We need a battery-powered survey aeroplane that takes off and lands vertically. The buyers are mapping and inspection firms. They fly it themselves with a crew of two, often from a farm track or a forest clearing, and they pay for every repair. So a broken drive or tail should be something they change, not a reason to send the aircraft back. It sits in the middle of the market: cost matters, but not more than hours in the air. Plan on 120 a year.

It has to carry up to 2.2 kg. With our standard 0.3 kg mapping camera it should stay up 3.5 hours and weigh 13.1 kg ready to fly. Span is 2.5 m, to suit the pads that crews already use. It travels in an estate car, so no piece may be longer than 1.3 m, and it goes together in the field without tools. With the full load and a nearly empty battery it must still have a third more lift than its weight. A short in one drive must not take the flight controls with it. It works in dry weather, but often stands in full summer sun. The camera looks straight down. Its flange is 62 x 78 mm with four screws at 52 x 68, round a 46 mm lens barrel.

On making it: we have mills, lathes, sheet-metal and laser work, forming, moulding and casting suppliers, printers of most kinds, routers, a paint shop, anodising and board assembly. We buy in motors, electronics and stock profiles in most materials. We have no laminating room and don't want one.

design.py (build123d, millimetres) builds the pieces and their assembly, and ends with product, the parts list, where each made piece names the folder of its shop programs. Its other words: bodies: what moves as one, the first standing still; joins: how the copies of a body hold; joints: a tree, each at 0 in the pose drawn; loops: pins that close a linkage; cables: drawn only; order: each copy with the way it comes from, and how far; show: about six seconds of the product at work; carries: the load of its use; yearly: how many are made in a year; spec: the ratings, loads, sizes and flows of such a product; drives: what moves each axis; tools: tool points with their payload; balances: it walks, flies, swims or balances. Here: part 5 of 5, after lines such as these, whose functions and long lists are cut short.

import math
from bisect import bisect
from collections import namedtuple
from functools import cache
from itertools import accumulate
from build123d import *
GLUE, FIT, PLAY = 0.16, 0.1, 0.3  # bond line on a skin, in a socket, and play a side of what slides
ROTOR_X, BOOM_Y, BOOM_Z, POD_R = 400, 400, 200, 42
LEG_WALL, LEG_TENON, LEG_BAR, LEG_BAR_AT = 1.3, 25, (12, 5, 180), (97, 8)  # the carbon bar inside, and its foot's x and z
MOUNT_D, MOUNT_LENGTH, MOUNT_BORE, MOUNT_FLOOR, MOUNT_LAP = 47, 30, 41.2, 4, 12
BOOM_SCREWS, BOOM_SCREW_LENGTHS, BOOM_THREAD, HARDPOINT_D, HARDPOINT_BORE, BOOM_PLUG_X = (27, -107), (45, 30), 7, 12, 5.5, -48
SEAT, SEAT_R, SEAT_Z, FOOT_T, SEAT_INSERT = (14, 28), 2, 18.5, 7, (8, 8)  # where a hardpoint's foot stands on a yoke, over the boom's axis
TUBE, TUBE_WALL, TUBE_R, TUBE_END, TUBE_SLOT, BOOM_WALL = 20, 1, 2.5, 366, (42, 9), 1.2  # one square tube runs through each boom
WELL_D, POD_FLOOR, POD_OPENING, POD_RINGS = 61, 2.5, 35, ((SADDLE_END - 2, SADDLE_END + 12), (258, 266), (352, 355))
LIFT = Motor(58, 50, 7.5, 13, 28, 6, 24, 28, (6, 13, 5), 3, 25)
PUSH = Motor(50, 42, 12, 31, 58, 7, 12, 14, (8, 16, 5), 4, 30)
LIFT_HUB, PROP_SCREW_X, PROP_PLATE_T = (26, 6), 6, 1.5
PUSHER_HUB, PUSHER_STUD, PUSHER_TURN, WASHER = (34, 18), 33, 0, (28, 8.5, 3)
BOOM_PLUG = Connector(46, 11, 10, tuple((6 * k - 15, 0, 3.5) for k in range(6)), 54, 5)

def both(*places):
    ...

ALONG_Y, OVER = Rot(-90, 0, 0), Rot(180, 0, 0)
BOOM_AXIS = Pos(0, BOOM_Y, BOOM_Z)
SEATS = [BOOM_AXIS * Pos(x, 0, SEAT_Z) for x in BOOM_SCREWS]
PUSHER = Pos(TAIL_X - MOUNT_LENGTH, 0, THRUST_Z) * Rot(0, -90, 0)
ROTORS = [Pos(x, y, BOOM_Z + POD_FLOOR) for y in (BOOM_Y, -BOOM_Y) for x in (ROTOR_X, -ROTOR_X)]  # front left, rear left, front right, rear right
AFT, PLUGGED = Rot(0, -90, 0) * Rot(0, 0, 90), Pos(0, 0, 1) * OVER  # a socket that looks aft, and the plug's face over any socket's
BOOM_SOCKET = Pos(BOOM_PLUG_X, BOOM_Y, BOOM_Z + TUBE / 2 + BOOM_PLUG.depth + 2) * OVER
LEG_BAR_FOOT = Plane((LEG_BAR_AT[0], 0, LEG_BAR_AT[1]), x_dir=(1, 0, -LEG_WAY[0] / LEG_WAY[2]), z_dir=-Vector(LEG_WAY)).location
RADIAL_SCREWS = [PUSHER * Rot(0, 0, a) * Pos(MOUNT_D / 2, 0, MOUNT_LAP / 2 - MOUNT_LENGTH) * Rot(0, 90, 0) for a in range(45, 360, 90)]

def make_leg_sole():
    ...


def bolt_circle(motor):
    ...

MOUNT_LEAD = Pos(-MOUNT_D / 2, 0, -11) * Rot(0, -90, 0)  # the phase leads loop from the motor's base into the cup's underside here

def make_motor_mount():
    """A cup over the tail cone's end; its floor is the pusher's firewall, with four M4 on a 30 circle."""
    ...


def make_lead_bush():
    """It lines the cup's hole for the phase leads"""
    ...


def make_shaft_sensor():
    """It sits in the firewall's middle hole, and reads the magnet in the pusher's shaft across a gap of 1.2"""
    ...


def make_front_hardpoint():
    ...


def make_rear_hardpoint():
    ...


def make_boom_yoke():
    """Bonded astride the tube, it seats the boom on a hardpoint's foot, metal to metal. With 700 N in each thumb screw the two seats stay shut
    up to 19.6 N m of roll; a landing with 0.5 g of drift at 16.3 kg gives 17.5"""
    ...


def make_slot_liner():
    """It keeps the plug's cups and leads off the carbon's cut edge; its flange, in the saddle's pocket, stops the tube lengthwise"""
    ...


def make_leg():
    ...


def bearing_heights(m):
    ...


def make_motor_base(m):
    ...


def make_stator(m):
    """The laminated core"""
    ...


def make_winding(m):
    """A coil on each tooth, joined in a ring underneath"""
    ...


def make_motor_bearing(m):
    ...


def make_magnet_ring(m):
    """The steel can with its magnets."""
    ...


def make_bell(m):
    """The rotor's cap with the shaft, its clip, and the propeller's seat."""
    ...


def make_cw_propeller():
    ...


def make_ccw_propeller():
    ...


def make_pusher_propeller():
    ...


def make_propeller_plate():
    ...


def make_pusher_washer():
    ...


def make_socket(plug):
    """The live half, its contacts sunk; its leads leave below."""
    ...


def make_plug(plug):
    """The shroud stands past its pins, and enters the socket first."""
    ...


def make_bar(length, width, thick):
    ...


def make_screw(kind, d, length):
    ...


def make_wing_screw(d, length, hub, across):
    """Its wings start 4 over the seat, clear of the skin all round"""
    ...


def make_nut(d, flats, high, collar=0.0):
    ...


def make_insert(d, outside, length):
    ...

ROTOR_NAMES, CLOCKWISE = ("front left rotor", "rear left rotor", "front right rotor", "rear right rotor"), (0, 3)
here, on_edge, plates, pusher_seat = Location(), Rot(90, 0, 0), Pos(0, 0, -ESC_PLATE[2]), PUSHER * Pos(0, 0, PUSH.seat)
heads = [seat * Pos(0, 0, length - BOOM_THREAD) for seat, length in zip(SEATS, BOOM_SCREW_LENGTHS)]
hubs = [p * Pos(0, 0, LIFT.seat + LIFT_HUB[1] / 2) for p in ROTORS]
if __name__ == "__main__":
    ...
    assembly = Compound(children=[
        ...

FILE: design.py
        *[p * make_bar(*LEG_BAR) for p in both(Pos(0, BOOM_Y) * LEG_BAR_FOOT * Pos(0, 0, LEG_BAR[2] / 2))],  # Leg bar
        *[p * make_leg() for p in both(Pos(0, BOOM_Y))],  # Leg
        *[p * make_leg_sole() for p in both(Pos(0, BOOM_Y))],  # Leg sole
        *[p * make_front_hardpoint() for p in both(SEATS[0])],  # Front hardpoint
        *[p * make_rear_hardpoint() for p in both(SEATS[1])],  # Rear hardpoint
        *[p * make_boom_yoke() for p in both(*SEATS)],  # Boom yoke
        *[p * Pos(0, 0, -2 * FIT) * make_insert(5, *SEAT_INSERT) for p in both(*SEATS)],  # Insert M5
        *[p * make_slot_liner() for p in both(BOOM_AXIS * Pos(BOOM_PLUG_X, 0, TUBE / 2 + FIT))],  # Slot liner
        *[p * make_wing_screw(5, BOOM_SCREW_LENGTHS[0], 12, 30) for p in both(heads[0])],  # Front boom screw
        *[p * make_wing_screw(5, BOOM_SCREW_LENGTHS[1], 12, 30) for p in both(heads[1])],  # Rear boom screw
        *[p * make_socket(BOOM_PLUG) for p in both(BOOM_SOCKET)],  # Boom socket
        *[p * make_plug(BOOM_PLUG) for p in both(BOOM_SOCKET * PLUGGED)],  # Boom plug
        *[p * make_motor_base(LIFT) for p in ROTORS],  # Lift motor base
        *[p * make_stator(LIFT) for p in ROTORS],  # Lift motor stator
        *[p * make_winding(LIFT) for p in ROTORS],  # Lift motor winding
        *[p * Pos(0, 0, z) * make_motor_bearing(LIFT) for p in ROTORS for z in bearing_heights(LIFT)],  # Lift motor bearing
        *[p * make_magnet_ring(LIFT) for p in ROTORS],  # Lift motor magnet ring
        *[p * make_bell(LIFT) for p in ROTORS],  # Lift motor bell
        *[p * Pos(at) * Pos(0, 0, -2 * POD_FLOOR) * OVER * make_screw("ISO4762", 3, 10) for p in ROTORS for at in bolt_circle(LIFT)],  # Motor screw
        *[hubs[k] * make_cw_propeller() for k in CLOCKWISE],  # CW propeller
        *[hubs[k] * make_ccw_propeller() for k in range(4) if k not in CLOCKWISE],  # CCW propeller
        *[p * Pos(0, 0, LIFT_HUB[1] / 2) * make_propeller_plate() for p in hubs],  # Propeller plate
        *[p * Pos(x, 0, LIFT_HUB[1] / 2 + PROP_PLATE_T) * make_screw("ISO7380", 3, 12) for p in hubs for x in (-PROP_SCREW_X, PROP_SCREW_X)],  # Propeller screw

        PUSHER * make_motor_mount(),  # Motor mount-1
        PUSHER * MOUNT_LEAD * OVER * make_lead_bush(),  # Lead bush-1
        PUSHER * Pos(0, 0, -MOUNT_FLOOR) * make_shaft_sensor(),  # Shaft sensor-1
        *[p * make_screw("TAPPING", 2.9, 9.5) for p in RADIAL_SCREWS],  # Mount screw
        *[PUSHER * Pos(at) * Pos(0, 0, -MOUNT_FLOOR) * OVER * make_screw("ISO4762", 4, 10) for at in bolt_circle(PUSH)],  # Firewall screw
        PUSHER * make_motor_base(PUSH),  # Pusher motor base-1
        PUSHER * make_stator(PUSH),  # Pusher motor stator-1
        PUSHER * make_winding(PUSH),  # Pusher motor winding-1
        *[PUSHER * Pos(0, 0, z) * make_motor_bearing(PUSH) for z in bearing_heights(PUSH)],  # Pusher motor bearing
        PUSHER * make_magnet_ring(PUSH),  # Pusher motor magnet ring-1
        PUSHER * make_bell(PUSH),  # Pusher motor bell-1
        pusher_seat * Pos(0, 0, PUSHER_HUB[1] / 2) * Rot(0, 0, -PUSHER_TURN) * OVER * make_pusher_propeller(),  # Pusher propeller-1
        pusher_seat * Pos(0, 0, PUSHER_HUB[1]) * make_pusher_washer(),  # Pusher washer-1
        pusher_seat * Pos(0, 0, PUSHER_HUB[1] + WASHER[2]) * make_nut(8, 13, 6.8, 2.4),  # Pusher nut-1
    ])
